**Hand-over after the visit: vertical metal band saw with blade welder**

The customer supplies toolrooms and repair shops. They cut steel, brass, aluminium and plastics along marked lines, fed by hand, and often cut closed shapes out of plate. For those the blade is threaded through a drilled hole, so it must be cut, joined, softened and dressed at the machine. We expect 400 machines a year. It's a middle-priced product: cost matters, but a saw that wanders won't sell.

**Work**
- 350 mm clear between cut and frame, 250 mm clear height.
- Table at least 500 x 500 mm, 850 to 1,100 mm above the floor, for work up to 80 kg. It tilts 45° one way and at least 10° the other.
- Hand feed up to 150 N.

**Blades**
- The shops stock coil 3 to 16 mm wide, typically 10 x 0.65 mm.
- Loops made by hand differ in length; accept a spread of 70 mm.
- Blade speed adjustable from 20 to 230 m/min.

**Site**
- Sockets are 400 V, three phases with neutral and earth, 16 A. Shop air is 4 to 6 bar, through 7.2 mm couplings. Users want a little coolant at the cut, not a flood.
- It must pass upright through a 2.0 m doorway and weigh under 400 kg for the shop crane. It may be bolted down.
- Chips, oil mist and dust are normal.

**Safety and life**
- European machinery rules and EN 60204-1 apply. Opening a wheel cover must bring the blade to rest within 2 s. Nothing may restart by itself when the mains return.
- Wheel bearings should last 8,000 running hours at top speed.

# The design

**What the brief loads**

A 10 x 0.65 mm blade has a section of 6.5 mm². I tension it to 200 MPa, so each run pulls 1,300 N and each wheel carries 2,600 N. I keep that as the limit for wider blades too, so a 16 mm one runs at 1,300/10.4 = 125 MPa. That force sizes the head, the tensioner and the bearings. The other cases are 80 kg on the table, 150 N of feed on the guides, and a speed range of 230/20 = 11.5 to 1.

**Getting the throat without breaking blades**

1. *Two large wheels.* Three wheels of about 250 mm would also give the throat, but bending stress is E·t/D: 210,000 x 0.65/250 = 546 MPa. With 416 mm wheels it is 328 MPa. Hand-made welds need that margin. The return run then lies 417 mm from the cut, and the channel that hides it leaves 410 mm clear.

2. *Wheels 1,070 mm apart*, which takes a loop of about 3,450 mm and keeps the frame at 1,820 mm. They are grey iron with glued, crowned polyurethane tyres, so the blade runs to the middle.

3. *A welded box column*, 290 x 260 mm. A cast one with 8 mm walls would weigh 1.1 m x 1.054 m x 8 mm x 7.2 = 67 kg above the deck; 3 to 4 mm steel weighs about 32 kg. The tension acts 367 mm from the column's middle, so the moment is 954 N m. Over side walls 260 mm deep and 290 mm apart, that is about 4 MPa in the thinner one, of 3 mm. Stiffness governs, not strength.

**Sixteen to one in speed**

4. *An inverter and one belt stage.* Step pulleys would have to run from 3.4:1 to 1:3.4 and would still need a 27:1 reduction behind them. A 1.5 kW four-pole motor with 60 and 420 mm pulleys gives 1,420/7 = 203 rpm, or 265 m/min, and about 260 with belt slip; at 3 Hz it gives about 16 m/min. The wheel gets about 68 N m, which is 68/0.208 = 327 N at the blade. Two cogged belts suit the small pulley, where they wrap 121°.

5. *Lower shaft in two 6206 bearings*, 63 mm apart. Blade and belts put about 3.9 kN on the front one. At a rating near 20 kN that is (20/3.9)³ = 135 million turns, or 11,000 h at 203 rpm. The upper wheel's two 6304 bearings carry only 1.3 kN each. Four threaded sleeves in the bearing flange set the wheel's tilt.

**Tension and tracking**

6. *An iron slide on an M12 screw.* It moves 35 mm down and 10.5 mm up, or 91 mm of loop length. Less the slack for fitting and the blade's stretch, that suits loops of 3,390 to 3,467 mm. The tension goes through a solid 24 mm shoulder of the screw into a thrust bearing. I estimate 3 N m at the handwheel, or 3/0.056 = 54 N at its rim.

7. *The slide's frame hangs on shoulder screws.* One M10 screw, 240 mm below the upper pair, moves its foot 2 mm each way: 0.5° of tracking.

**Holding the blade near the work**

8. *A 25 mm square post with rack, gear and worm.* A post that slides freely could drop on a hand. The worm's 4.8° lead holds it, and a wedge-nosed plate locks it into the same corner of its housing at every height. The price is 6.3 mm a turn, so 47 turns for the full 296 mm.

9. *Carbide where the blade rubs.* Side blocks carry brazed pads, and back rods a brazed disc. The rods pass between the blocks, so they follow blades down to 3 mm wide.

**A table that tilts about the cut**

10. *A trunnion of 125 mm radius*, centred where the blade meets the table top. A hinge 100 mm lower would shift the cut by 71 mm at 45°. The ends of the clamp slot stop the tilt at 45° and 15°.

11. *A ribbed iron table*, 600 x 550 mm with an 11 mm top. A slit lets the closed loop in, and a bolted 10 mm tie bar keeps its two sides flush.

**Joining blades at the column**

12. *One module behind one window* holds welder, grinder and controls, and is wired on the bench. The transformer gives 400 x 4/640 = 2.5 V. A spring pushes the ends together, and a knob sets it for the blade's width. After 2 mm of travel 48 to 179 N are left, at least 16 MPa at each of the four marked widths.

13. *A lever shear with a sloped knife.* The slope is 2.5 in 28, so a 0.65 mm blade of 1,000 MPa shear strength needs 0.5 x 0.65² x 1,000/0.089 = 2.4 kN. A 100 N pull gives 4 kN before friction and an estimated 2.8 kN after it.

**Stopping**

14. Both wheel doors and the emergency stop act on a two-channel safety relay. The inverter brakes into a resistor, and its torque is cut off after 1.5 s. But the relay's instant contact also drops the contactor, so the inverter loses its mains at once and brakes only on what the wheels give back. Before release the contactor must hold until the torque is cut; both delayed contacts are taken, so it needs another. A latching contactor feeds saw, welder and grinder, so none restarts by itself.

**How 400 a year are made**

- Frame, doors and cabinet: laser cut or turret punched, folded, welded and powder coated. No press tools; the louvres come from a standard punch.
- Wheels, large pulley, table, trunnion, cradle, slide frame and post housing: sand cast iron with draft, and mostly 2.5 to 4 mm of machining stock. The table is stress relieved before machining and ground on top.
- Shafts, screws and collars: turned C45, ground at the bearing seats.
- Guide heads, clamping blocks and their supports: milled C45. Knives: hardened O1.
- Door knobs: moulded PA6. Coolant tank: rotationally moulded HDPE.
- Bought: motors, inverter, switchgear, bearings, belts, lamp, mist unit, hinges and fasteners.

**Order of assembly**

1. Weld and coat the frame; bolt on the cradle.
2. Fit the lower bearing unit, pulley and wheel, then the motor; lay on the belts and jack them tight.
3. Hang the tensioner; fit post housing, post, gear and worm, then the upper wheel.
4. Fit the guides, the table and the left blade guard; thread the blade; fit tie bar, right guard and fence.
5. Fit shear, cabinet, lamp, mist unit and tank.
6. Wire the column through its front windows, then close them with meter, buttons and welder.
7. Hang the doors; test earthing, interlocks and a weld.

**Check against the brief**

| Target | Verdict |
|---|---|
| Throat 350 mm | Met: 410 |
| Clear height 250 mm | Met: 308 under the guide, 283 under the tension handwheel |
| Table 500 x 500, 850 to 1,100 high | Met: 600 x 550 at 970 |
| 80 kg on the table | To be tested; estimated sag 0.4 mm with 1,000 N at the front beside the slit |
| Tilt 45° and 10° | Met: 45° and 15° |
| Feed 150 N | To be tested; the lowered post bends about 0.5 mm |
| Blades 3 to 16 mm | Guides met; welds to be tested |
| Loop spread 70 mm | Met: 77 |
| 20 to 230 m/min | Met: 16 to 260 |
| 16 A socket, air, light coolant | Met: about 10 A; 7.2 mm plug; mist nozzle |
| Doorway 2.0 m | Met: 1.82 |
| Under 400 kg | Met: the budget is 310 kg, but the pieces add up to about 350 |
| Rest within 2 s | To be tested once the contactor holds during braking; estimated 1 s with the inverter fed |
| No self-restart | Met by the latching contactor |
| Machinery rules, EN 60204-1 | Missed until the wheel doors lock; the rest to be tested |
| Dust and mist | To be tested; the cabinet has a seal and filters |
| Bearings 8,000 h | Met by calculation only at 1,300 N a run: 11,000. With 15% more it is about 7,500, and the model has no tension gauge yet; it must get one |
| Middle price | Not costed |

**Trade-offs and open points**

- Below 15 Hz, about 80 m/min, the self-cooled motor can give only about half its force continuously. That is where hard steel is cut, so this stays open: cutting tests at 150 N of feed must show whether it is enough, or the motor gets a separately driven fan.
- The doors have no guard lock, so safety rests on the braking time, and in 1 s from top speed about 2 m of blade still runs past an open door. This one I can't leave so: before release, both wheel doors must stay locked until the wheels stand still. I still have to work out which locking switch fits at each door's edge, what tells it safely that the wheels stand still, as the one speed pickup only feeds the meter, and how it holds and opens when the mains fail. The two lock coils also bring four cores, whose terminals take 21 mm where the rail has 7 mm left. The model still lacks these door locks.
- A 16 mm blade needs an estimated 75 N at each clamp knob.
- The welder must rest after several welds.
- Loaded and with its doors open, the saw would tip at about 8°, so it is anchored at work.
- The tie bar comes off for every change of a closed loop.

design.py (build123d, millimetres) builds the pieces and their assembly, and ends with product, the parts list, where each made piece names the folder of its shop programs. Its other words: bodies: what moves as one, the first standing still; joins: how the copies of a body hold; joints: a tree, each at 0 in the pose drawn; stops: copies that meet at the end of a range; loops: pins that close a linkage; couples: gears, screws, belts and cables; followers: pushed along until they touch; springs: their two ends; order: each copy with the way it comes from, and how far; show: about six seconds of the product at work; along: threaded on before the wire is fixed; carries: the load of its use; yearly: how many are made in a year; spec: the ratings, loads, sizes and flows of such a product; drives: what moves each axis; tools: tool points with their payload; harnesses: wires and cables with their ends, holds and runs, cut to length. Part 1 of 9:

FILE: design.py
"""Vertical metal band saw, 400 mm throat, with blade welder, grinder and shear.

x runs from the doors to the back, y from the blade to the column, z up. x = 0 is the frame's front and
y = 0 the cutting run of the blade. Frame and door pieces share the origin of their welding jig; round pieces
stand on their own z axis; the others are built round the datum of their module.
"""

import math
from functools import cache
from itertools import accumulate

from build123d import *


# Ways, as the operator sees them
BACK, FRONT, LEFT, RIGHT, UP, DOWN = (1, 0, 0), (-1, 0, 0), (0, 1, 0), (0, -1, 0), (0, 0, 1), (0, 0, -1)
CUT = Mode.SUBTRACT
ON_BASE = (Align.CENTER, Align.CENTER, Align.MIN)

# Fasteners, by thread size
PITCH = {3: 0.5, 4: 0.7, 5: 0.8, 6: 1, 8: 1.25, 10: 1.5, 12: 1.75, 16: 2}
CLEAR = {3: 3.4, 4: 4.5, 5: 5.5, 6: 6.6, 8: 9, 10: 11, 12: 13, 16: 17}
CAP_HEAD = {3: (5.5, 2.5), 4: (7, 3), 5: (8.5, 4), 6: (10, 5), 8: (13, 6), 10: (16, 8), 12: (18, 10)}  # ISO 4762: head, key
BUTTON_HEAD = {3: (5.7, 1.65, 2), 4: (7.6, 2.2, 2.5), 5: (9.5, 2.75, 3), 6: (10.5, 3.3, 4)}  # ISO 7380: head, height, key
HEXAGON = {4: (7, 2.8, 3.2), 5: (8, 3.5, 4.7), 6: (10, 4, 5.2), 8: (13, 5.3, 6.8), 10: (16, 6.4, 8.4), 16: (24, 10, 14.8)}  # flats, head, nut
SHOULDER = {6: (5, 9.5, 10, 4.5), 8: (6, 11, 13, 5.5), 12: (10, 16, 18, 9)}  # ISO 7379, by shoulder: thread, its length, head, height
DOWEL_HOLE = {4: 3.97, 6: 5.985, 8: 7.98}  # reamed for a pressed m6 pin, the larger two in cast iron
PIPE_D, PIPE_PITCH, PIPE_L = 9.73, 0.907, 7  # G1/8
WASHER = {5: (5.3, 10, 1), 6: (6.4, 12, 1.6), 8: (8.4, 16, 1.6), 10: (10.5, 20, 2), 16: (17, 30, 3)}  # ISO 7089

# Castings: machining stock, and draft in degrees
STOCK, LARGE_STOCK, CORE_PRINT, DRAFT = 2.5, 4, 30, 1.5

# Depth of the centre holes in shafts
CENTRE, SMALL_CENTRE = 4.5, 2.5

# Foot motor IEC 90L B3
MOTOR_H = 90  # shaft height
MOTOR_A = 140  # foot holes' spacing across the shaft
MOTOR_B = 125  # foot holes' spacing along the shaft
MOTOR_C = 56  # shaft's shoulder to the first foot holes
MOTOR_K = 10  # foot holes
MOTOR_HA = 11  # foot thickness
MOTOR_D = 24  # shaft diameter
MOTOR_E = 50  # shaft length from its shoulder
MOTOR_F = 8  # key width
MOTOR_GA = 27  # shaft's underside to the key's top
MOTOR_KEY = 40  # key length
MOTOR_TAP = 8  # centre thread in the shaft's end
MOTOR_AC = 174  # housing diameter over the fins
MOTOR_LB = 283  # length behind the shaft's shoulder
MOTOR_AD = 134  # axis to the top of the terminal box
MOTOR_BOX = 98  # terminal box width and length
MOTOR_ENTRY = (85, 106)  # M16 cable entry in its side: behind the shaft's shoulder, above the axis

# Shielded deep groove ball bearings 6206-2Z and 6304-2Z
BALL_D = 9.525  # 3/8 inch
BALL_PLAY = 0.03  # between a ball and each raceway
RACEWAY_R = 0.53 * BALL_D
RING_EDGE = 1  # corner radius at the seats
CAGE_W, CAGE_T = 4.5, 1.6
SHIELD_T, SHIELD_SUNK, SHIELD_RIM, SHIELD_GAP = 0.4, 0.6, 1, 0.25  # the rim is rolled into the outer ring

# Thrust ball bearing 51201
THRUST_BORE = 12  # bore of the shaft washer
THRUST_OD = 28  # outside diameter of the housing washer
THRUST_H = 11  # height
THRUST_HB = 14  # bore of the housing washer, clear of the shaft
THRUST_R = 0.6  # smallest corner radius of the washers
THRUST_BALL = 6.35  # ball diameter
THRUST_N = 8  # balls

# Grease nipple DIN 71412 A, M6
GREASE_NIPPLE_D = 6  # thread, major diameter
GREASE_NIPPLE_DEEP = 5.5  # length of the thread
GREASE_NIPPLE_AF = 7  # hexagon, across flats
GREASE_NIPPLE_BODY = 3  # height of the hexagon
GREASE_NIPPLE_ANGLE = 0  # the head's lean from the thread's axis
GREASE_NIPPLE_Z = 3  # height at which the head's axis leaves the thread's
GREASE_NIPPLE_OUT = 0  # along the head's axis to its foot
GREASE_NIPPLE_HEAD = 6.5  # diameter of the head's bead, which the coupler grips

# Emergency stop button
ESTOP_D = 22  # threaded body in the hole
ESTOP_COLLAR = 29.5  # collar diameter
ESTOP_COLLAR_H = 11  # collar height
ESTOP_HEAD = 40  # mushroom head diameter
ESTOP_HEAD_H = 19  # head height
ESTOP_RISE = 39  # head's top above the panel
ESTOP_TRAVEL = 5  # travel to the latch
ESTOP_PANEL = 2  # panel thickness that it is drawn for
ESTOP_MAX_PANEL = 5  # thickest panel
ESTOP_NUT = 29  # fixing ring diameter
ESTOP_NUT_H = 6  # fixing ring height
ESTOP_DEEP = 47  # depth behind the panel's front
ESTOP_BLOCK_W = 10  # width of one contact block
ESTOP_BLOCK_L = 38  # length of the contact blocks
ESTOP_BLOCKS = 2  # contact blocks side by side
ESTOP_SCREW = 5.5  # head of a terminal screw, turned from behind

# Frame
HEIGHT = 1820
SKIN, PLATE, PAD_T, COVER_T, TRAY_T = 3, 4, 8, 2, 1
COLUMN_RIGHT, COLUMN_LEFT, COLUMN_DEEP = 430, 720, 260
COLUMN_MID = (COLUMN_RIGHT + COLUMN_LEFT) / 2
HEAD_RIGHT, HEAD_DEEP, HEAD_Z = -80, 160, 1325
BASE_RIGHT, BASE_DEEP, DECK_Z, DECK_T = -130, 475, 766, 6
UNDER_DECK = DECK_Z - DECK_T
LIP, LIP_NOTCH = 20, 36
FOOT_W, FOOT_L, FOOT_UNDER, FOOT_Z = 70, 44, 60, 5
ANCHOR_AT, LEVELLER_AT, LEVELLER_D, LEVELLER_L = (-12, 24), (22, 28), 8, 20
ARCH_X, ARCH_Z, GUSSET_L = 90, 50, 55
FLOOR_Z, SILL_Z = ARCH_Z + PLATE, 120
THROAT, CHANNEL_DEEP = 410, 85
DECK_SLOT_W, DECK_SLOT_L = 6, 70  # too narrow for a finger
WALL_X, WALL_T = 83, 10
RAIL_T, RAIL_H, LOWER_RAIL_Z, UPPER_RAIL_Z = 15, 80, 1440, 1675
RAIL_X = HEAD_DEEP - PLATE - RAIL_T
LOUVRE_L, LOUVRE_W, LOUVRE_H = 105, 20, 8
LOUVRE_ZS = [172 + 50 * k for k in range(6)]
BACK_COVER = (-92, 682, 86, 706)  # y and z limits
BACK_COVER_HOLES = [(-80 + 250 * k, z) for k in range(4) for z in (98, 694)] + [(-80, 396), (670, 396)]
ACCESS_Z, ACCESS_W, ACCESS_H = 1047, 196, 144
RIB_X, RIB_PORT, WALL_PORT_X = 130, (188, 520), 138
LIFT_AT, LIFT_PAD = (HEAD_DEEP - PLATE - 25, 240), (50, 140)  # an M16 eye bolt goes in over the centre of mass
ACCESS_HOLES = [(COLUMN_MID + y, ACCESS_Z + z) for y in (-88, 88) for z in (-62, 62)]

# Doors
DOOR_T, DOOR_DEEP, DOOR_GAP, DOOR_CHAMFER, DOOR_LEFT, DOOR_SWING = 2, 36, 2, 18, 432, 115
LOWER_DOOR_Z = (60, 765)
HINGE_D, HINGE_HALF, HINGE_OFF, HINGE_LEAF = 10, 25, 6, 18
HINGE_X, HINGE_Y = -HINGE_OFF, DOOR_LEFT + HINGE_OFF
DOOR_HINGE_ZS = (1733, 1431, 655, 170)
KNOB_X, CATCH_X, KNOB_D, KNOB_H, KNOB_SHOULDER = 11, -9, 58, 24, 16
KNOB_SKIRT_GAP, KNOB_LEAD_IN = 2, 1.5  # the knob stands on its hub, so a door that is 1 out passes under the skirt
UPPER_KNOB_Z, LOWER_KNOB_Z = 1572, 419
NAME_PLATE, NAME_PLATE_T, NAME_PLATE_AT = (160, 58), 4, ((HEAD_RIGHT + DOOR_LEFT) / 2, 1639)
NAME_PLATE_HOLES = [(y, z) for y in (-75, 75) for z in (-24, 24)]
UPPER_SWITCH_Z, LOWER_SWITCH_Z = 1670, 550
SWITCH_L, SWITCH_W, SWITCH_HOLE_X, SWITCH_HOLE_DZ = 85, 30, 44, 10
SWITCH_COVER, SEAM = (53, 81, 12.5), 0.6  # the terminal cover's ends and half width; wide and deep, where the shells of a bought unit meet
UPPER_GLAND, LOWER_GLAND = (116, HEAD_RIGHT, 1733), (183, BASE_RIGHT, 603)
ANGLE_YS, ANGLE_W, ANGLE_T, ANGLE_TOP, ANGLE_HOLE_ZS = (58, -34), 56, 4, 773, (749, 732)
BLADE_COVER_Y, BLADE_COVER_W, BLADE_COVER_DEEP, BLADE_COVER_H, BLADE_COVER_HOLE = 12, 88, 50, 120, (28, 56)
LOWER_GUARD_GAP = 3  # from the fixed guard behind the blade cover to that cover and to the deck

# Blade and wheels
BLADE_X, BLADE_W, BLADE_T, TOOTH_PITCH = 50, 10, 0.65, 4.2
WHEEL_R, TYRE_T, TYRE_CROWN, RIM_W, RIM_INSIDE, WHEEL_HUB_D, SPOKES = 208, 3, 0.5, 30, 187, 70, 6
RIM_R = WHEEL_R - TYRE_T
WHEEL_Y, LOWER_Z, UPPER_Z = WHEEL_R + BLADE_T / 2, 520, 1590

# Drive
SHAFT_D, SHAFT_X, SHAFT_L = 30, -1, 220
HUB_SEAT, BEARING_SEAT, FLANGE_BORE = 29.98, 30.01, 61.99  # g6, k5, K7
SHAFT_GROOVE, BORE_GROOVE_W, BORE_GROOVE_STEP = (28.6, 1.6), 2.15, 3  # DIN 471 and DIN 472
KEY_W, KEY_H, KEY_L, KEY_SUNK, KEY_ROOM = 8, 7, 50, 4, 3.3  # DIN 6885
LOWER_BEARING = (30, 40.2, 62, 16, 9)  # 6206-2Z: bore, inner ring, outside, width, balls
LOWER_BEARING_XS = (67, 130)
FLANGE_X, FLANGE_L, FLANGE_D, FLANGE_BOSS_D, FLANGE_DISC, FLANGE_BOLT_R = 65, 81, 150, 80, (36, 52), 58
FLANGE_BOLTS = [(FLANGE_BOLT_R, 0), (0, FLANGE_BOLT_R), (-FLANGE_BOLT_R, 0), (0, -FLANGE_BOLT_R)]
SLEEVE_D, SLEEVE_PITCH, SLEEVE_L, SLEEVE_BORE, SLEEVE_HEAD = 16, 1.5, 32, 10.5, (19, 6)
HUB_L, WHEEL_HUB, WHEEL_NOSE_H, COLLAR_X, COLLAR_D, PULLEY_HUB_X = 55, (-45, 17), 5, 146, 48, 158
KEY_XS = (BLADE_X + sum(WHEEL_HUB) / 2, PULLEY_HUB_X + HUB_L / 2)
SHAFT_CLIP_T, SHAFT_CLIP_GAP = 1.5, 0.5  # set screws hold wheel, collar and pulley up against the bearings; the circlips only keep them on
SHAFT_GROOVE_XS = (BLADE_X + WHEEL_HUB[0] - SHAFT_CLIP_GAP - SHAFT_GROOVE[1], PULLEY_HUB_X + HUB_L + SHAFT_CLIP_GAP)
SHAFT_SHOULDER_D, SHAFT_SHOULDER_XS = 37, (LOWER_BEARING_XS[0] + LOWER_BEARING[3], LOWER_BEARING_XS[1])
FLANGE_GROOVES = (LOWER_BEARING_XS[0] + LOWER_BEARING[3] - FLANGE_X, LOWER_BEARING_XS[1] - BORE_GROOVE_W - FLANGE_X)
WHEEL_SCREW_X, COLLAR_SCREW_X, PULLEY_SCREW_X, MOTOR_SCREW_X, THREE_WAYS = 16, 153, 201, 135, (30, 150, 270)
BELT_W, BELT_H, BELT_TOP, BELT_XS = 13, 8, 3.3, (151, 166)  # section A
SMALL_FLANK, LARGE_FLANK = 17, 19  # ISO 4183: grooves of 34 degrees up to a pitch diameter of 118, and of 38 above it
SMALL_PULLEY, LARGE_PULLEY, PULLEY_W, GROOVE_DEEP = 60, 420, 35, 11  # pitch diameters: 1393 rpm give 260 m/min
PULLEY_WEB = 10  # the spokes stand behind the belts, so that the rear bearing lies near their pull
PULLEY_X = sum(BELT_XS) / 2
MOTOR_X, MOTOR_Y, MOTOR_Z = 178, 32, 198
MOTOR_FEET = [(x, y) for y in (-MOTOR_A / 2, MOTOR_A / 2) for x in (MOTOR_C, MOTOR_C + MOTOR_B)]
MOTOR_PLATE_T, MOTOR_PLATE_X, MOTOR_PLATE_Y, SINK_D = 12, (-16, 224), (-95, 180), 18
SHELF_SLOPE, SHELF_Y, SHELF_CHEEK_XS = 15, (-100, 245), (12, 192)  # the shelf falls away from the driven pulley
BELT_SLACKEN, BELT_TAKE_UP = 40, 65  # the motor's travel each way: its pulley comes 26 nearer for a change of belts, and goes 48 farther, 3 % of their length, as they stretch
MOTOR_SLOTS = [(-2, -40), (-2, 100), (210, 100)]  # two bolts stand under the belts, which lift that end
JACK_BAR, JACK_BAR_L, JACK_FIXINGS, JACK_SUNK, JACK_SCREWS, JACK_SCREW_L = 20, 230, (-75, 75), 8, (-100, 100), 140
JACK_X, JACK_Y = sum(MOTOR_PLATE_X) / 2, MOTOR_PLATE_Y[1] + BELT_SLACKEN + JACK_BAR / 2
BELT_SPAN = math.hypot(WHEEL_Y - MOTOR_Y, LOWER_Z - MOTOR_Z)
BELT_LEAN = math.degrees(math.atan2(LOWER_Z - MOTOR_Z, WHEEL_Y - MOTOR_Y))
PICKUP_X, PICKUP_Z, SENSOR_L, PICKUP_HOLES = 200, 640, 50, [(20, -10), (20, 10)]
BRUSH_ANGLE, BRUSH_R, BRUSH_HOLES, BRUSH_FOOT_Y = 45, WHEEL_R + 34, (-12, 12), 18

# Tensioner, measured from the upper wheel's axis
UPPER_BEARING, UPPER_HUB_L = (20, 30.2, 52, 15, 7), 44  # 6304-2Z
UPPER_BEARING_XS = (BLADE_X - UPPER_HUB_L / 2, BLADE_X + UPPER_HUB_L / 2 - UPPER_BEARING[3])
AXLE_SEAT, UPPER_BORE = 19.99, 51.98  # h6, N7
UPPER_GROOVES = (UPPER_BEARING[3] - UPPER_HUB_L / 2, UPPER_HUB_L / 2 - UPPER_BEARING[3] - BORE_GROOVE_W)
SLIDE_X, SLIDE_BACK, SLIDE_BOSS_X, SLIDE_HALF, SLIDE_Z = 92, 118, 76, 65, (-72, 60)
SLIDE_DOWN, SLIDE_UP = 35, 10.5
AXLE_ENDS, AXLE_COLLAR_D, AXLE_PIN_X, SLIDE_BOSS_D, SLIDE_NUT_L = (-44, 66), 28, 83, 40, 30
SLIDE_FRAME_HALF, SLIDE_FRAME_Z, SLIDE_FOOT_T = 95, (-175, 114), 15
HANGER, HANGER_SEAT_D = (12, 16), 20  # the slide frame hangs and rocks on the upper two of four shoulder screws
TRACKING_PLAY, TRACKING_SCREW_L = 2, 35  # a screw with a lock nut behind the head moves the frame's foot this far each way, and so tilts the wheel by 0.5 degrees
SLIDE_WEB_X, SLIDE_FRAME_BACK = RAIL_X - HANGER[1], RAIL_X - TRACKING_PLAY
SLIDE_FRAME_HOLES = [(y, z - UPPER_Z) for y in (-42, 42) for z in (LOWER_RAIL_Z + 20, UPPER_RAIL_Z + 5)]
HANGER_SEATS = [(SLIDE_WEB_X + TRACKING_PLAY * (z < 0), y, z - (CLEAR[12] - HANGER[0]) / 2) for y, z in SLIDE_FRAME_HOLES]
KEEPER_W, KEEPER_L, KEEPER_T, KEEPER_Y, KEEPER_Z, KEEPER_HOLES = 35, 215, 8, 77.5, -8, (-82, 82)
TENSION_X, TENSION_DY, TENSION_D = 104, -25, 12
SEAT_H, SEAT_FLANGE, SEAT_HOLES, COLLAR_H, SMALL_COLLAR_D = 45, 12, (-28, 28), 12, 24
SEAT_Z = UPPER_Z + SLIDE_FRAME_Z[0]
TENSION_Y, TENSION_WHEEL_Z, TENSION_TOP, TENSION_THREAD = WHEEL_Y + TENSION_DY, 1295, 1575, 105
TENSION_SHOULDER_Z, TENSION_COLLAR_Z = SEAT_Z + THRUST_H, SEAT_Z - SEAT_H - THRUST_H - COLLAR_H
TENSION_WHEEL_D, POST_WHEEL_D, JOURNAL_BORE, JOURNAL = 112, 105, 12, 11.95
HANDWHEEL_HUB, HANDWHEEL_NECK, HANDWHEEL_RIM_Z, HANDWHEEL_H, HANDWHEEL_SCREW_Z, SHAFT_FLAT, HANDLE_R = 24, 11, 20, 42, 6, 5, 42
CRANK_D, CRANK_L = 20, 62
TENSION_FOOT = TENSION_WHEEL_Z - HANDWHEEL_HUB

# Guide post and its gearing
POST, POST_X, POST_Z, POST_L, POST_GAP_HALF = 25, 101, 1147, 528, 25
POST_DOWN, POST_UP, RACK_GAPS = 158, 138, range(-28, 30)
HOUSING_Z, HOUSING_H, HOUSING_Y = 1380, 125, (-50, 50)
HOUSING_HOLES, BRACKET_HOLES, PLATE_HOLES, HEEL_H = [(27, 32), (27, 90)], [(-34, 13), (-34, 114)], [(32, 16), (32, 108)], 1.8
HOUSING_JACKS = [(y + aside, z) for y, z in HOUSING_HOLES for aside in (-17, 17)]  # set screws with lock nuts behind the head true the post fore and aft
POST_GROOVE_HALF, POST_GROOVE_DEEP, RACK_CLEAR = 4, 3, 0.3  # the lock wedges the post onto its plain back and left faces; the rack's tips stand clear
WEDGE_H, WEDGE_RELIEF = 2.5, (1, 16)  # the pressure plate's 45 degree nose; deep and wide beside it
LOCK_Y, LOCK_Z, LOCK_KNOB_X, FACE_T, LOCK_THREADS, LOCK_PIN_AT = 27, 1442, 264, 10, (24, 16), 8
LOCK_TIP, LOCK_SHOULDER = POST_X - FACE_T - 2 - RAIL_X - WASHER[10][2], LOCK_KNOB_X - RAIL_X - WASHER[10][2]
HOUSING_NIPPLE = (POST / 2, HOUSING_Y[1] - 2, 76)
MODULE, GEAR_TEETH, GEAR_W, WORM_D, BACKLASH, PRESSURE_ANGLE = 2, 17, 14, 24, 0.2, 20
HELIX = math.asin(MODULE / WORM_D)
RACK_PITCH = math.pi * MODULE / math.cos(HELIX)
GEAR_R = GEAR_TEETH * RACK_PITCH / (2 * math.pi)
WORM_X, WORM_Z, WORM_TIP, WORM_L, WORM_BUSH_D, WORM_BUSH_L, POST_WHEEL_Y = 116, 1462, -14, 36, 30, 20, -88
GEAR_Y, GEAR_Z = MODULE - POST / 2 - GEAR_R, WORM_Z - WORM_D / 2 - GEAR_R
WORM_BUSH_Y, WORM_END, WORM_THREAD_L, WORM_COLLAR_L = WORM_TIP - WORM_L - 0.1, WORM_TIP - POST_WHEEL_Y + HANDWHEEL_HUB, 26, 17
WORM_GAP = WORM_TIP - GEAR_Y - 4 * RACK_PITCH  # a gap meets the gear's top tooth
STUD_THREAD_L, STUD_JOURNAL_L, STUD_HEAD = 14, GEAR_W + 0.2, (17, 5)
POST_STOP_Z = HOUSING_Z + HOUSING_H + POST_DOWN + CAP_HEAD[6][0] / 2
GUARD_X, GUARD_T, GUARD_Z, GUARD_TAB, GUARD_HOLES = 20, 2, (1172, 1517), (1200, HOUSING_Z - POST_UP), [(119, 1208), (119, 1232)]
GUARD_SIDE, GUARD_FLANK_X, GUARD_BACK_X, GUARD_PINS = POST / 2 + GUARD_T, 77, 85, [(107, 1205), (107, 1237)]
WHEEL_GAP, WHEEL_GAP_Z = (BLADE_X - RIM_W / 2 - 5, BLADE_X + RIM_W / 2 + 5), 1340  # the left half passes both faces of the upper wheel, and clears its tyre with the shortest blade
SHUTTER_X, SHUTTER_Z, SHUTTER_EDGE_Z, SHUTTER_PLAY, SHUTTER_HOOK = (GUARD_X, 86), (1193, 1415), WHEEL_GAP_Z - 5, 0.2, (POST_GAP_HALF + 9, 1343)
SHUTTER_SCREW_X, SHUTTER_SCREW_ZS, SHUTTER_SHOULDER, SHUTTER_SLOT = 76, (1350, 1405), (5.5, 2.5), 5.8
SHUTTER_TRAVEL = POST_DOWN - (SHUTTER_HOOK[1] - GUARD_T - HEAD_Z - SKIN) + 2

# Blade guides, measured from the blade's back at the tips of the side blocks
GUIDE_X, UPPER_GUIDE_Z, LOWER_GUIDE_Z = BLADE_X + BLADE_W / 2, 1140, 910
BLOCK_LEAN, BLOCK_W, BLOCK_T, BLOCK_GAP, BLOCK_SCREW = 40, 13, 7.5, BLADE_T / 2 + 0.075, (14.5, 27)
GUIDE_ROD_D, GUIDE_ROD_L, BACK_ROD_Z, HEAD_ROD_Z, GUIDE_HEAD_T, GUIDE_HEAD_H, ROD_SCREW_X = 10, 61, 30, 48, 20, 57, 109  # the back rod passes between the side blocks, and follows a blade down to 3 wide
CARBIDE_PAD_L, CARBIDE_PAD_T, CARBIDE_PAD_Z, CARBIDE_DISC_D, CARBIDE_DISC_T = 18, 2, 12.5, 9.5, 3
HEAD_ROD_L, HEAD_PIN_L = 58, 18  # the lower head goes back 3 for a 16 blade, clear of the trunnion
BLOCK_TAIL, PAD_SEAT = 12, BLOCK_GAP + CARBIDE_PAD_T
BACK_ROD_D, BACK_ROD_L, BACK_ROD_GAP = GUIDE_ROD_D - 0.04, GUIDE_ROD_L - CARBIDE_DISC_T, 0.1
CARRIER_Z, CARRIER_SCREW_ZS = (772, 905), (784, 812)

# Table, measured from the point where the tilt axis meets the frame's front
TABLE_Z, TABLE_FRONT, TABLE_DEEP, TABLE_W, TABLE_H, TABLE_CORNER = 970, -220, 550, 600, 45, 25
TABLE_TOP_T, TABLE_RIM, TABLE_RIB, TABLE_RIB_Z, TABLE_EYES = 11, 10, 7, -34, [(55, -185), (55, 185)]
TABLE_SLIT, TABLE_OPENING, TABLE_THREAD_L = 3, (BLADE_X - 15, BLADE_X + 15, -13, 11, 5), 17
PAD_RIB, PAD_RIB_YS = 10, (-104, 104)  # ribs from the trunnion's pads to the front rim
TIE_BAR, TIE_BAR_T, TIE_BAR_X, TIE_BAR_Z, TIE_BAR_YS = (24, 60), 10, TABLE_FRONT + 31, TABLE_RIB_Z + LARGE_STOCK, (-17, 17)
TIE_BAR_SEAT = (TIE_BAR_X - 14, TIE_BAR_X + 22, -40, 40, 5)
TILT_RIGHT, TILT_LEFT = 45, 15
TRUNNION_R, TRUNNION_BORE, TRUNNION_GROOVE, TRUNNION_X, TRUNNION_L, GROOVE_W = 125, 90, 105, 120, 128, 42
TRUNNION_HALF, LAND_W, CRADLE_R, CLAMP_SLOT, SPOT_DEEP = 110, 22, TRUNNION_R + 0.08, 16.5, 1.5
TRUNNION_MID, TRUNNION_BACK = TRUNNION_X + TRUNNION_L / 2, TRUNNION_X + TRUNNION_L
CARRIER_X = TRUNNION_X - POST
TRUNNION_HOLES, TRUNNION_EAR = [(TRUNNION_MID + x, y) for x in (-38, 38) for y in (-97, 97)], 12
CRADLE_HALF, CRADLE_TOP, CRADLE_FOOT_HALF, CRADLE_FOOT_T, CLAMP_SEAT = 90, -95, 118, 14, -145
CLAMP_HEAD_D, CLAMP_HEAD_W, CLAMP_HEAD_Z, CLAMP_TIP, CLAMP_THREAD_L = 54, 38, (1.2, 14), -64, 34
CRADLE_HOLES = [(TRUNNION_MID + x, y) for x in (-34, 34) for y in (-105, 105)]
CRADLE_JACKS = [(TRUNNION_MID + x, y) for x in (-54, 54) for y in (-105, 105)]
SCALE_R, SCALE_SCREW_ANGLES, POINTER_Z = (107, 123), (-52, 22), -135

# Fence, measured from the middle of the bar on the table's top
FENCE_Y, FENCE_W, FENCE_L, FENCE_X, FENCE_Z, FENCE_TRAVEL = 125, 40, 500, -288, (2, 29), (-100, 250)
FENCE_RAIL_X, FENCE_RAIL_W, FENCE_RAIL_H, FENCE_RAIL_TOP, FENCE_RAIL_Y = -286, 50, 25, -24, (-30, 395)
LUG_YS, LUG_W, LUG_T, LUG_HOLE_Z = (70, 220), 70, 4, -15
FENCE_HOLES = [(x, y) for x in (-275, -243) for y in (-8, 8)]
SADDLE_X, SADDLE_RIGHT, CARRIAGE_NOSE, CARRIAGE_FOOT = (FENCE_RAIL_X - 0.8, FENCE_RAIL_X + FENCE_RAIL_W + 0.05), -85, FENCE_X - 39, -52
CAM_SLOT_W, CAM_W, LEAF_W, CAM_SLOTS = 14, 13.8, 13, [(CARRIAGE_NOSE - 9, -304, -12), (-304, -286, 13)]  # each from x, to x, up to z
LEVER_D, KNOB_THREAD_L, FENCE_LEVER_THREAD, FENCE_LEVER_SWING = 10, 10, 10, 24
CAM_AT, CAM_R, CAM_THROW, LEAF_PIN, LEAF_T, FENCE_LEVER_RISE, FENCE_LEVER_L = (-308, -35), 17.5, (1.5, -1.8), (-295, 4), 3, 17, 96

# Controls on the column
BUTTON_HOLE, BUTTON_Z, BUTTON_PANEL = 22.5, 915, (190, 128)  # 22 mm devices
BUTTON_TRAVEL, TOGGLE_PIVOT, TOGGLE_SWING = 3, 7.5, 24
BUTTON_PANEL_HOLES = [(y, z) for y in (-87, 87) for z in (-56, 56)]
BUTTON_SPOTS = [(y, z) for z in (27, -28) for y in (52, 0, -52)]
METER_Z, METER_PLATE, METER_CUTOUT = 1676, (135, 85), (92, 45)  # 96 x 48 meter
METER_HOLES = [(y, z) for y in (-60, 60) for z in (-35, 35)]
SPEED_KNOB_Z, RATING_PLATE_Z, ISOLATOR_Z, LEGEND_T = 1520, 1758, 741, 1
ISOLATOR_HOLES = [(y, z) for y in (-24, 24) for z in (-24, 24)]
ISOLATOR_POLE, ISOLATOR_ENTRY, CONTACTS_DEEP, METER_DEEP, POTENTIOMETER_DEEP, TOGGLE_DEEP = 11, (27.5, 38), 43, 75, 12, 20

# Welder, measured from the middle of its plate's back
WELDER_Z, WELDER_PLATE, WELDER_T, WELDER_WINDOW = 1245, (166, 346), 3, (136, 310)
WELDER_HOLES = [(y, z) for y in (-76, 76) for z in (-165, 0, 165)]
WELD_BUTTON, ANNEAL_BUTTON, WIDTH_SELECTOR, GRINDER_SWITCH = (-32, 127), (38, 127), (-53, 37), (-53, -36)
FIXED_JAW_Y, MOVING_JAW_Y, JAW_Z, JAW_TRAVEL, JAW_STAND = 32, -4, 35, 5, 1
JAW_LEGEND, JAW_LEGEND_T, JAW_LEGEND_Z = (110, 12), 0.8, 71
JAW_BOSS, JAW_BOSS_Z, JAW_STUD_Z, JAW_SCREW_Z, JAW_THREAD_L = (16, 24), 7, 2, 14, 10
JAW_CARRIER_W, JAW_CARRIER_T, JAW_CARRIER_Z = 16, 14, (22, 76)
JAW_ROD_D, JAW_ROD_AT, JAW_GUIDE_Y, ROD_POST_YS, ROD_POST = 8, (7, 10), (-52, 18), (-60, 50), (12, 16)  # the slider runs on 70 of a ground rod
JAW_ROD_L, JAW_ROD_PLAY = ROD_POST_YS[1] - ROD_POST_YS[0] + ROD_POST[0], 0.04
JAW_CLEAR, JAW_PIN_AT, JAW_PIN_L, JAW_FORK_Z = 0.5, (-24, -30), 40, (-37, -25)  # the slider stands clear of the plate; its fork on a second pin keeps it from turning
UPSET_CAM_D, UPSET_THROW, UPSET_CAM_X, UPSET_SHAFT, UPSET_FLAT, YOKE_WALL = 18, 2.5, (2, 13), (5.95, 15), (2, 9.5), 3
WIDTH_TICKS = (0, 80, 100, 125, 180)  # to clamp, then for blades of 3, 8, 12 and 16: after 2 of upset 48, 86, 131 and 179 N are left, 16 MPa or more
UPSET_SPRING, UPSET_SPRING_L, PLUNGER_HEAD, PLUNGER_STEM = (2, 11, 5), (23, 24), (11, 3), (6, 30.5)  # wire, outside, coils; fitted, free
PLUNGER_Y = WIDTH_SELECTOR[0] - UPSET_THROW + UPSET_CAM_D / 2
SPRING_END_YS = (PLUNGER_Y + PLUNGER_HEAD[1], PLUNGER_Y + PLUNGER_HEAD[1] + UPSET_SPRING_L[0])
JAW_EARTH_Z = 70
CUT_OFF_X, CUT_OFF_Y, CUT_OFF_Z, CUT_OFF_H, CUT_OFF_HOLES = 9, 19.5, 86, 20, (5, 15)  # where the long leaf leaves its stack
CONTACT_LEAF_W, LONG_LEAF, SHORT_LEAF, LEAF_SET, LEAF_KNEE, LEAF_SPACER_T, LEAF_TAG = 8, (0.3, 30), (0.8, 20), 3.6, 1, 4, 8  # leaves: thick, long
LEAF_PRELOAD = 3  # degrees that the long leaf is bent further than it sits: 1 N on the contacts
CONTACT_TIP, CONTACT_DROP, PUSHER_Z, PUSHER_TIP_Y = (5, 1.5), 17, 60, 16.6  # the pusher crosses a gap of 1
ELECTRODE_T, ELECTRODE_W, ELECTRODE_Z, LEDGE_Z, SUPPORT_W, SUPPORT_Z, SUPPORT_HOLES = 16, 28, (-6, 20), 4, 14, (-20, 8), [(-8, -9), (-8, 9)]
WIDTH_BAR_R, WIDTH_BAR_TOP = 17, WELDER_T + JAW_STAND + ELECTRODE_T - 2  # the clamped blade passes 2 in front of the width knob
CLAMP_PIVOT, CLAMP_SHAFT_X, CLAMP_CAM_R, CLAMP_THROW, CLAMP_LEVER_ANGLES, CLAMP_SWING = (-24, -13), -42, 11, 1.5, (0, 45), 75
CLAMP_CAM_PHASE = sum(CLAMP_LEVER_ANGLES) / 2
CLAMP_CAM_AT, CLAMP_CAM_H, CLAMP_BORE, CLAMP_HUB, CLAMP_LEVER_L = Vector(CLAMP_THROW, 0).rotate(Axis.Z, 180 - CLAMP_CAM_PHASE), 9, 8, (14, 9.8), 44
CLAMP_BLOCK_W, CLAMP_FORK_Z = 24, ELECTRODE_Z[0] + 1.5
CLAMP_GRIP, CLAMP_EMPTY = 2.6, 3.7  # degrees that a block has turned when it lies flat on the blade, and when it meets the bare electrode
GRINDER_Z, GRINDER_GUARD_D, GRINDER_GUARD_H, GRINDER_FLANGE_T, GRINDER_WINDOW_Z, GRINDER_EARS = -95, 86, 60, 5, 24, (-56, 56)
GRINDER_HOLES = [(y, z) for y in (-22, 22) for z in (-22, 22)]
STONE_D, STONE_W, STONE_OUT, GRINDER_MOTOR_L = 72, 13, 33, 120
CORE_X, CORE_Z, CORE_LEG, CORE_STACK = 70, 20, 21, 50  # EI 126
CORE_HOLES = [(y, z) for y in (-50, 50) for z in (-40, 40)]
FORMER_WALL, COIL_BUILD, SECONDARY_H, PRIMARY_H = 1.5, 18, 21, 33.5
WRAP_T, WRAP_MARGIN = 1, 2  # insulation over the primary and at both its ends: the way to secondary or core is over 18 long
LEAD_OUT, LEAD_OUT_D = (-8, PRIMARY_H / 2), 8
PRIMARY_Z = SECONDARY_H + 2 * FORMER_WALL + WRAP_MARGIN
RELAY, RELAY_Z, RELAY_HOLES = (52, 34, 34), 73, (-30, 30)  # wide, high, deep, on a plate behind the core

# Blade shear, measured from its lever's axis on the plane of the cut
SHEAR_AT, SHEAR_BRACKET_T, SHEAR_EDGE, SHEAR_BODY_T, SHEAR_CAP_T = (-43, COLUMN_LEFT + 10, 1471), 10, -45, 22, 14
SHEAR_THROW, SHEAR_SWING, SHEAR_LEAN, SHEAR_LEVER_L, KNIFE_W, KNIFE_T = 4, 90, 4.5, 158, 28, 7.5
KNIFE_HEAD_W, KNIFE_HEAD_Z, LOWER_KNIFE_H, KNIFE_WEDGE = 38, (10, 16), 20, 88
UPPER_EDGE, LOWER_EDGE = [(-KNIFE_W / 2, SHEAR_EDGE + 5), (KNIFE_W / 2, SHEAR_EDGE + 2.5)], [(KNIFE_W / 2, SHEAR_EDGE), (-KNIFE_W / 2, SHEAR_EDGE)]
SHEAR_HUB_D, SHEAR_HUB_L, SHEAR_LEVER_THREAD = 32, 17, 12
SHEAR_BORE, SHEAR_TAIL_BORE, SHEAR_CAM_D, SHEAR_CLIP_GROOVE = 23, 6, 14.4, (5, 0.75)
SHEAR_STOP_D, SHEAR_STOP_R, SHEAR_STOP_DEEP, SHEAR_STOP_ANGLE = 4, 14, 5, 270 - SHEAR_SWING / 2
SHEAR_RISE = SHEAR_THROW * math.sin(math.radians(SHEAR_SWING / 2))
SHEAR_FIXINGS, SHEAR_BODY_HOLES, SHEAR_CAP_HOLES, KNIFE_HOLES = [(65, -76), (95, -76)], [(-12, -76), (12, -76)], [(-18.5, 0), (18.5, 0)], [(-7, -56), (7, -56)]

# Electrical cabinet, measured from the middle of its back
CABINET_W, CABINET_H, CABINET_DEEP, CABINET_DOOR, CABINET_T = COLUMN_LEFT - COLUMN_RIGHT, 680, 172, 18, 1.5  # high enough for 100 of free air over and under the inverter
CABINET_FOOT = 1122
CABINET_Z = CABINET_FOOT + CABINET_H / 2
CABINET_HOLES = [(y, z) for y in (-84, 84) for z in (-286, 316)]  # its own screws to the column, clear of the mounting plate
CABINET_HINGE, CABINET_HINGE_ZS, CABINET_LOCK_Y = (CABINET_DEEP - 3.5, CABINET_W / 2 + HINGE_OFF), (-230, 230), -112
VENTS, VENT_CUTOUT, VENT_FRAME, FAN_DEEP = [(85, 275), (85, 72)], 92, (105, 10), 45  # a fan blows filtered air in under the inverter and keeps dust out; it leaves at the top
CABINET_LIP, DOOR_SEAL_W, DOOR_SEAL_T = 14, 9, 3

# Switchgear, measured on the mounting plate's face from a point of its centre line
MOUNT_Z, MOUNT_ENDS, MOUNT_HOLES = -78, (-196, 330), [(y, z) for y in (-115, 115) for z in (-185, 319)]
CLINCH_SHANK, STANDOFF_D = 6.4, 8.7  # self-clinching nut M5 and standoff M6
MOUNT_X, MOUNT_T, MOUNT_HALF, DIN_ZS, DIN_L, DIN_H, DIN_FOOT, DIN_HOLES = 10, 2, 130, (-24, -158), 208, 7.5, 5.5, (-90, 90)
SHORT_DIN_AT, SHORT_DIN_L, SHORT_DIN_HOLES = (-92, 140), 64, (-26, 26)
BREAKER_POLE, SUPPLY, CONTACTOR = (17.8, 85, 68, 45, 44), (40, 90, 100, 66, 84, 3), (45, 58, 73, 35, 51, 4)  # wide, high, deep, nose, shoulder, poles
SAFETY_RELAY = (22.5, 98, 120, 60, 100, 4)
CONTROL_BREAKER, WELDER_BREAKER, MOTOR_BREAKER = [(poles * BREAKER_POLE[0], *BREAKER_POLE[1:], poles) for poles in (1, 2, 3)]
TERMINAL, END_STOP, CONTROL_TERMINALS, POWER_TERMINALS, EARTH_TERMINALS, WIRE_ENTRY = (5.2, 47.7, 42, 33.39, 31.5, 1), (8, 46, 30, 30, 20, 1), 25, 9, (29, 30), 0.55
TERMINALS = range(1, CONTROL_TERMINALS + POWER_TERMINALS + 1)
RAIL_ROWS = [[END_STOP, SUPPLY, CONTROL_BREAKER, WELDER_BREAKER, MOTOR_BREAKER, CONTACTOR, END_STOP], [END_STOP, *[TERMINAL] * CONTROL_TERMINALS, END_STOP, *[TERMINAL] * POWER_TERMINALS, END_STOP],
             [END_STOP, SAFETY_RELAY, END_STOP]]
RAIL_MIDDLES = [*[(0, z) for z in DIN_ZS], SHORT_DIN_AT]
INVERTER_AT, INVERTER_HALF, INVERTER_ENTRY, INVERTER_HOLES = (0, 242), 59, 100, [(y, z) for y in (-46.5, 46.5) for z in (-65.5, 65.5)]
RESISTOR_AT, RESISTOR, RESISTOR_HOLES = (85, 250), (40, 90, 20), (-52, 52)
DUCT_W, DUCT_H, DUCT_WALL, DUCT_SLOT, DUCT_PITCH, DUCT_ZS = 25, 45, 1.5, 10, 16, (-104, 56)
DUCT_Y = MOUNT_HALF - DUCT_W / 2
LEVEL_DUCT_L, UPRIGHT_DUCT_L, DUCT_HOLES = 2 * DUCT_Y - DUCT_W, DUCT_ZS[1] - DUCT_ZS[0] + DUCT_W, (-56, 56)

# Cables and what holds them
SIGNAL_CABLE, POWER_CABLE, COOLANT_TUBE = 5, 9, 4
GLANDS = {SIGNAL_CABLE: 12, POWER_CABLE: 16}
CABINET_CABLES = {**dict.fromkeys(("Potentiometer", "Upper interlock", "Lamp", "Meter", "Lower interlock"), SIGNAL_CABLE), **dict.fromkeys(("Buttons", "Welder", "Feeder", "Motor"), POWER_CABLE)}
LANE_PITCH = 24
LANES = {name: COLUMN_MID + LANE_PITCH * (k - len(CABINET_CABLES) // 2) for k, name in enumerate(CABINET_CABLES)}  # each cable climbs the column in line with its gland
PICKUP_LANE, GLAND_Z = COLUMN_MID - LANE_PITCH / 2, CABINET_FOOT + 30
RUNG_H, RUNG_FOOT, RUNG_X, RUNG_ZS = 20, 25, 200, (850, 1050, 1266, 1420, 1590)
INLET_AT, INLET_HOLE, INLET_FLANGE, INLET_DEEP = (130, COLUMN_LEFT, 610), 48, (75, 5), 32  # IEC 60309, 16 A, 5 poles
INLET_HOLES = [(x, z) for x in (-30, 30) for z in (-30, 30)]
BASE_PORT, PORT_D, LAMP_PORT = (215, COLUMN_RIGHT, 715), 50, (150, 1375)
PANEL_EARTH_Y, PANEL_BOND_Z = COLUMN_MID - 26, 1020
GROMMET_HOLE, TIE_BRIDGE, CABLE_LUG_T, STUD_COLLAR = 12, 5.5, 1, 4
HEAD_TIES = [(5, UPPER_GLAND[2]), (307, UPPER_GLAND[2]), (-40, 1343), (145, 1343), (330, 1343), (260, LAMP_PORT[1]), (370, LAMP_PORT[1])]
MIDDLE_TIE, SKIN_TIE, DECK_TIES, CABINET_TIES = (135, UPPER_GLAND[2]), (170, 1070), [(270, 0), (270, 290), (320, 170), (320, 290), (235, 345)], [(-1, -130), (-1, -20), (1, -135), (1, -20)]

# Lamp, mist unit and tank
LAMP_AT, LAMP_HOLES, LAMP_BRACKET_HOLES = (198, 95, 1480), [(x, y) for x in (-21, 21) for y in (-21, 21)], [(y, z) for y in (-18, 18) for z in (-100, -122)]
LAMP_NECK = [(0, 0, 30), (8, -32, 66), (25, -105, 70), (39, -165, 58), (55, -215, 14), (58, -235, -46), (45, -235, -123), (26, -235, -190)]
LAMP_AIM, LAMP_HEAD_D, LAMP_HEAD_L = (-0.35, 0, -0.94), 55, 80
LAMP_NECK_D, LAMP_NECK_RIBS, MIST_HOSE_D, MIST_HOSE_RIBS = 18, (6, 1), 14, (7, 0.4)
MIST_AT, MIST_BLOCK_T, MIST_VALVE = (12, HEAD_RIGHT, 1335), 30, (50, 20, 40)
MIST_BLOCK_HOLES, MIST_VALVE_HOLES = [(14, 30), (40, 30)], [(9, 12), (37, 12)]
NOZZLE_PATH = [(-35, 0, 0), (-87, 5, -12), (-140, 20, -51), (-175, 40, -109), (-183, 60, -180), (-160, 75, -236), (-120, 90, -281)]
NOZZLE_AIM, NOZZLE_Z, AIR_INLET_X, COOLANT_INLET_X = (0.62, 0.22, -0.75), 28, 21, 35
NOZZLE_L, MIST_BORE, CAPILLARY, CAPILLARY_X, NEEDLE_SEAT_X = 25, 6, (2, 1), 29, 32  # the coolant runs in a tube of its own to the tip, where the air jet sucks it out
TUBE_HOLE, TUBE_EXIT = (145, 1343), (674, 960)
COCK_L, COCK_PLUG_Z = 30, 14
TANK_AT, TANK, TANK_WALL, TANK_R, TANK_EDGE = (384, 630, DECK_Z + COVER_T), (240, 400, 172), 4, 16, 6
LID, TANK_OPENING, FILLER_Y, CAP_PIVOT, SUCTION_AT = (180, 310), (140, 270, 12), -92, (0, -38), (0, 60)
TANK_PARTING, LID_SUNK, CAP_SWING = 90, 6, 52
LID_SEAT = TANK[2] - LID_SUNK
LID_HOLES = [(x, y) for x in (-82, 0, 82) for y in (-147, 0, 147) if x or y]
SUCTION_FOOT, STRAINER, STRAINER_THREAD_L = 44 - TANK[2], (18, 20), 6
SHELF_HOLES = [(0, -45), (0, 80)]


# Features that many pieces share
def at(point, way=UP, spin=0):
    """The place whose z axis points along way; on an upright face its y axis points up."""
    level = Vector(UP).cross(Vector(way))
    return Plane(point, x_dir=level if level.length > 1e-6 else BACK, z_dir=way).location * Rot(0, 0, spin)


def polar(radius, degrees):
    return radius * math.cos(math.radians(degrees)), radius * math.sin(math.radians(degrees))


def radial(radius, angle, z=0):
    return at((*polar(radius, angle), z), (*polar(1, angle), 0))


def block(x0, x1, y0, y1, z0, z1, mode=Mode.ADD):
    with Locations(((x0 + x1) / 2, (y0 + y1) / 2, (z0 + z1) / 2)):
        Box(abs(x1 - x0), abs(y1 - y0), abs(z1 - z0), mode=mode)


def bosses(d, points, way, length, mode=Mode.ADD):
    with Locations(*[at(point, way) for point in points]):
        Cylinder(d / 2, length, align=ON_BASE, mode=mode)


def holes(d, points, way, depth):
    bosses(d, points, way, depth, CUT)


def core_drill(d):
    return round(d - PITCH[d], 1)


def blind_threads(d, points, way, depth):
    holes(d, points, way, depth)
    holes(core_drill(d), points, way, depth + 2 * PITCH[d])


def thread_relief(d, pitch=None):
    """Diameter and width of the groove in which a thread ends at a shoulder."""
    pitch = pitch or PITCH[d]
    return round(d - 1.5 * pitch, 1), max(2, 2 * pitch - 0.5)


def disc(d, z0, z1, mode=Mode.ADD):
    bosses(d, [(0, 0, z0)], UP, z1 - z0, mode)


def radial_holes(d, z, angles, reach):
    for angle in angles:
        holes(d, [(0, 0, z)], (*polar(1, angle), 0), reach)


def outline(plane, corners):
    """A sketch through corners (u, v) or (u, v, radius)."""
    with BuildSketch(plane) as sketch:
        Polygon(*[corner[:2] for corner in corners], align=None)
        for u, v, radius in (corner for corner in corners if len(corner) == 3 and corner[2]):
            fillet(sketch.vertices().sort_by_distance((u, v, 0))[0], radius)
    return sketch.sketch


def sketch_plane(axis, place):
    return {"X": (Plane.YZ.offset(place), BACK), "Y": (Plane.XZ.offset(-place), LEFT), "Z": (Plane.XY.offset(place), UP)}[axis]


def prism(axis, start, end, corners, mode=Mode.ADD):
    """An outline extruded along X (corners are y, z), Y (x, z) or Z (x, y)."""
    plane, way = sketch_plane(axis, start)
    extrude(outline(plane, corners), amount=end - start, dir=way, mode=mode)


def tapered(face, reach, angle, round_end=0):
    """The face extruded along reach, its sides leaning in by angle."""
    body = Solid.extrude(face, reach)
    sides = [side for side in body.faces() if abs(side.normal_at().dot(reach)) < 1e-6]
    body = body.draft(sides, Plane(face.center(), z_dir=reach), angle)
    return body.fillet(round_end, body.faces().sort_by(Axis((0, 0, 0), reach))[-1].edges()) if round_end else body


def drafted(axis, start, end, corners, mode=Mode.ADD, round_end=0):
    """A prism of a casting, or the sand in a pocket of it: it narrows from start to end."""
    plane, way = sketch_plane(axis, start)
    add(tapered(outline(plane, corners).face(), Vector(way) * (end - start), DRAFT, round_end), mode=mode)


def between(u0, u1, v0, v1, radius=0):
    return [(u0, v0, radius), (u1, v0, radius), (u1, v1, radius), (u0, v1, radius)]


def centred(wide, high, radius=0, u=0, v=0):
    return between(u - wide / 2, u + wide / 2, v - high / 2, v + high / 2, radius)


def turned(corners, mode=Mode.ADD):
    """Corners (radius, z) revolved about z."""
    revolve(outline(Plane.XZ, corners), Axis.Z, mode=mode)

def bush(bore, outside, high, edge=0.5):
    disc(outside, 0, high)
    disc(bore, 0, high, CUT)
    chamfer(edges().filter_by(GeomType.CIRCLE), edge)


def led_in_bore(d, z0, z1, edge=0.5):
    turned([(0, z0), (d / 2 + edge, z0), (d / 2, z0 + edge), (d / 2, z1 - edge), (d / 2 + edge, z1), (0, z1)], CUT)


def centre_holes(deep, z0, z1):
    with Locations(at((0, 0, z0)), at((0, 0, z1), DOWN)):
        Cone(deep * math.tan(math.radians(30)), 0, deep, align=ON_BASE, mode=CUT)


def hexagon(flats, z0, z1, mode=Mode.ADD):
    prism("Z", z0, z1, [polar(flats / math.sqrt(3), 60 * k) for k in range(6)], mode)


def slots(wide, long, places, depth):
    with BuildSketch(*[Plane(place) for place in places]) as sketch:
        SlotOverall(long, wide)
    extrude(sketch.sketch, amount=depth, mode=CUT)


def folded(axis, start, end, path, t, radius=None):
    """Sheet of thickness t to the left of path, bent with an inside radius of t unless another is given."""
    radius = radius or t
    points = [Vector(*point) for point in path]
    runs = [(b - a).normalized() for a, b in zip(points, points[1:])]
    near, far = [], []
    for point, before, after in zip(points, [runs[0], *runs], [*runs, runs[-1]]):
        turn = before.cross(after).Z
        other = point + Vector(UP).cross(before + after) * (t / (1 + before.dot(after)))
        radii = (0, 0) if abs(turn) < 1e-6 else (radius + t, radius) if turn > 0 else (radius, radius + t)
        near.append((point.X, point.Y, radii[0]))
        far.append((other.X, other.Y, radii[1]))
    prism(axis, start, end, near + far[::-1])


@cache
def louvre_hood():
    with BuildPart() as hood:
        prism("X", -LOUVRE_L / 2, LOUVRE_L / 2, [(-LOUVRE_W / 2, 0), (LOUVRE_W / 2, 0), (-LOUVRE_W / 2, LOUVRE_H)])
        prism("Y", -LOUVRE_W, LOUVRE_W, [(-LOUVRE_L / 2, 0), (LOUVRE_L / 2, 0), (0, LOUVRE_L / 2)], Mode.INTERSECT)
    return hood.part


def louvres(x, y, way, t):
    """A stack of hoods that open downward."""
    hood = louvre_hood()  # the punch's hood has mitred ends, not round ones
    for sunk, mode in ((0, Mode.ADD), (t, CUT)):
        with Locations(*[at((x, y, z), way) * Pos(0, 0, -sunk) for z in LOUVRE_ZS]):
            add(hood, mode=mode)


def keyed_bore(d, z0, z1):
    """H7 bore with a DIN 6885 keyway toward +y."""
    led_in_bore(d, z0, z1)
    block(-KEY_W / 2, KEY_W / 2, 0, d / 2 + KEY_ROOM, z0, z1, CUT)


def flutes(d, count, cutter, z0, z1, flare=0):
    with Locations((0, 0, z0)), PolarLocations(d / 2 + 0.32 * cutter, count, start_angle=180 / count):
        if flare:
            Cone(cutter / 2, cutter / 2 + flare, z1 - z0, align=ON_BASE, mode=CUT)
        else:
            Cylinder(cutter / 2, z1 - z0, align=ON_BASE, mode=CUT)


def hose(d, points, start_way, end_way, mode=Mode.ADD):
    with BuildLine() as path:
        Spline(*points, tangents=(start_way, end_way), tangent_scalars=(1, 1))
    with BuildSketch(Plane(at(points[0], start_way))) as section:
        Circle(d / 2)
    sweep(section.sketch, path.line, mode=mode)


def ribbed_hose(d, ribs, points, start_way, end_way):
    """A flexible metal hose; ribs is their pitch and depth."""
    pitch, deep = ribs
    with BuildLine():
        path = Spline(*points, tangents=(start_way, end_way), tangent_scalars=(1, 1))
    steps, aside = 2 * round(path.length / pitch), (path @ 0.5 - path @ 0).cross(path @ 1 - path @ 0)
    sections = []
    for k in range(steps + 1):
        way = path % (k / steps)
        with BuildSketch(Plane(path @ (k / steps), x_dir=aside.cross(way), z_dir=way)) as section:
            Circle(d / 2 - deep * (k % 2))
        sections.append(section.sketch)
    loft(sections, ruled=True)


# Standard parts
@cache
def make_cap_screw(d, length):
    head, key = CAP_HEAD[d]
    with BuildPart() as screw:
        turned([(0, -length), (0.4 * d, -length), (d / 2, 0.1 * d - length), (d / 2, 0), (head / 2, 0), (head / 2, 0.9 * d), (head / 2 - 0.1 * d, d), (0, d)])
        hexagon(key, 0.45 * d, d, CUT)
    return screw.part


@cache
def make_button_screw(d, length):
    head, high, key = BUTTON_HEAD[d]
    with BuildPart() as screw:
        turned([(0, -length), (d / 2, -length), (d / 2, 0), (head / 2, 0), (0.42 * head, high, 0.7 * high), (0, high)])
        hexagon(key, 0.4 * high, high, CUT)
    return screw.part


@cache
def make_countersunk_screw(d, length):
    with BuildPart() as screw:
        turned([(0, -length), (0.4 * d, -length), (d / 2, 0.1 * d - length), (d / 2, -0.62 * d), (1.12 * d, 0), (0, 0)])
        hexagon(0.625 * d, -0.44 * d, 0, CUT)
    return screw.part


@cache
def make_shoulder_screw(d, length):
    thread_d, thread_l, head, high = SHOULDER[d]
    with BuildPart() as screw:
        turned([(0, -thread_l), (thread_d / 2, -thread_l), (thread_d / 2, 0), (d / 2, 0), (d / 2, length), (head / 2, length), (head / 2, length + high), (0, length + high)])
        hexagon(d / 2, length + 2, length + high, CUT)
    return screw.part


@cache
def make_bolt(d, length):
    with BuildPart() as bolt:
        hexagon(HEXAGON[d][0], 0, HEXAGON[d][1])
        disc(d, -length, 0)
    return bolt.part


@cache
def make_rod(d, length):
    with BuildPart() as rod:
        disc(d, -length, 0)
    return rod.part


@cache
def make_set_screw(d, length):
    with BuildPart() as screw:
        turned([(0, -length), (d / 2 - 0.6, -length), (d / 2, 0.6 - length), (d / 2, 0), (0, 0)])
        hexagon(d / 2, -0.4 * length, 0, CUT)
    return screw.part


@cache
def make_nut(d, flats=None, high=None):
    with BuildPart() as nut:
        hexagon(flats or HEXAGON[d][0], 0, high or HEXAGON[d][2])
        Hole(d / 2)
    return nut.part


@cache
def make_ring(bore, outside, high):
    with BuildPart() as ring:
        disc(outside, 0, high)
        Hole(bore / 2)
    return ring.part


@cache
def make_insert(d, length):
    with BuildPart() as insert:
        turned(between(d / 2, d / 2 + 0.5, -length, 0))
    return insert.part


@cache
def make_clinch_nut():
    with BuildPart() as nut:  # M5
        disc(8.7, 0, 2)
        disc(CLINCH_SHANK, -0.9, 0)
        Hole(2.5)
    return nut.part


def make_washer(d):
    return make_ring(*WASHER[d])


def raceway(bearing, side):
    """The groove of the outer ring (side 1) or the inner one (side -1)."""
    bore, _, outside, wide, _ = bearing
    with Locations((0, 0, wide / 2)):
        Torus((bore + outside) / 4 + side * (BALL_D / 2 + BALL_PLAY - RACEWAY_R), RACEWAY_R, mode=CUT)


@cache
def make_inner_ring(bearing):
    bore, land, _, wide, _ = bearing
    with BuildPart() as ring:
        turned([(bore / 2, 0, RING_EDGE), (land / 2, 0), (land / 2, wide), (bore / 2, wide, RING_EDGE)])
        raceway(bearing, -1)
    return ring.part


@cache
def make_outer_ring(bearing):
    bore, inner_land, outside, wide, _ = bearing
    land = bore + outside - inner_land
    with BuildPart() as ring:
        turned([(land / 2, 0), (outside / 2, 0, RING_EDGE), (outside / 2, wide / 2), (land / 2, wide / 2)])
        disc(land + 2 * SHIELD_RIM, 0, SHIELD_SUNK, CUT)
        turned(between(inner_land / 2 + SHIELD_GAP, land / 2, SHIELD_SUNK, SHIELD_SUNK + SHIELD_T))  # the shield keeps grease in and chips out
        mirror(about=Plane.XY.offset(wide / 2))
        raceway(bearing, 1)
    return ring.part
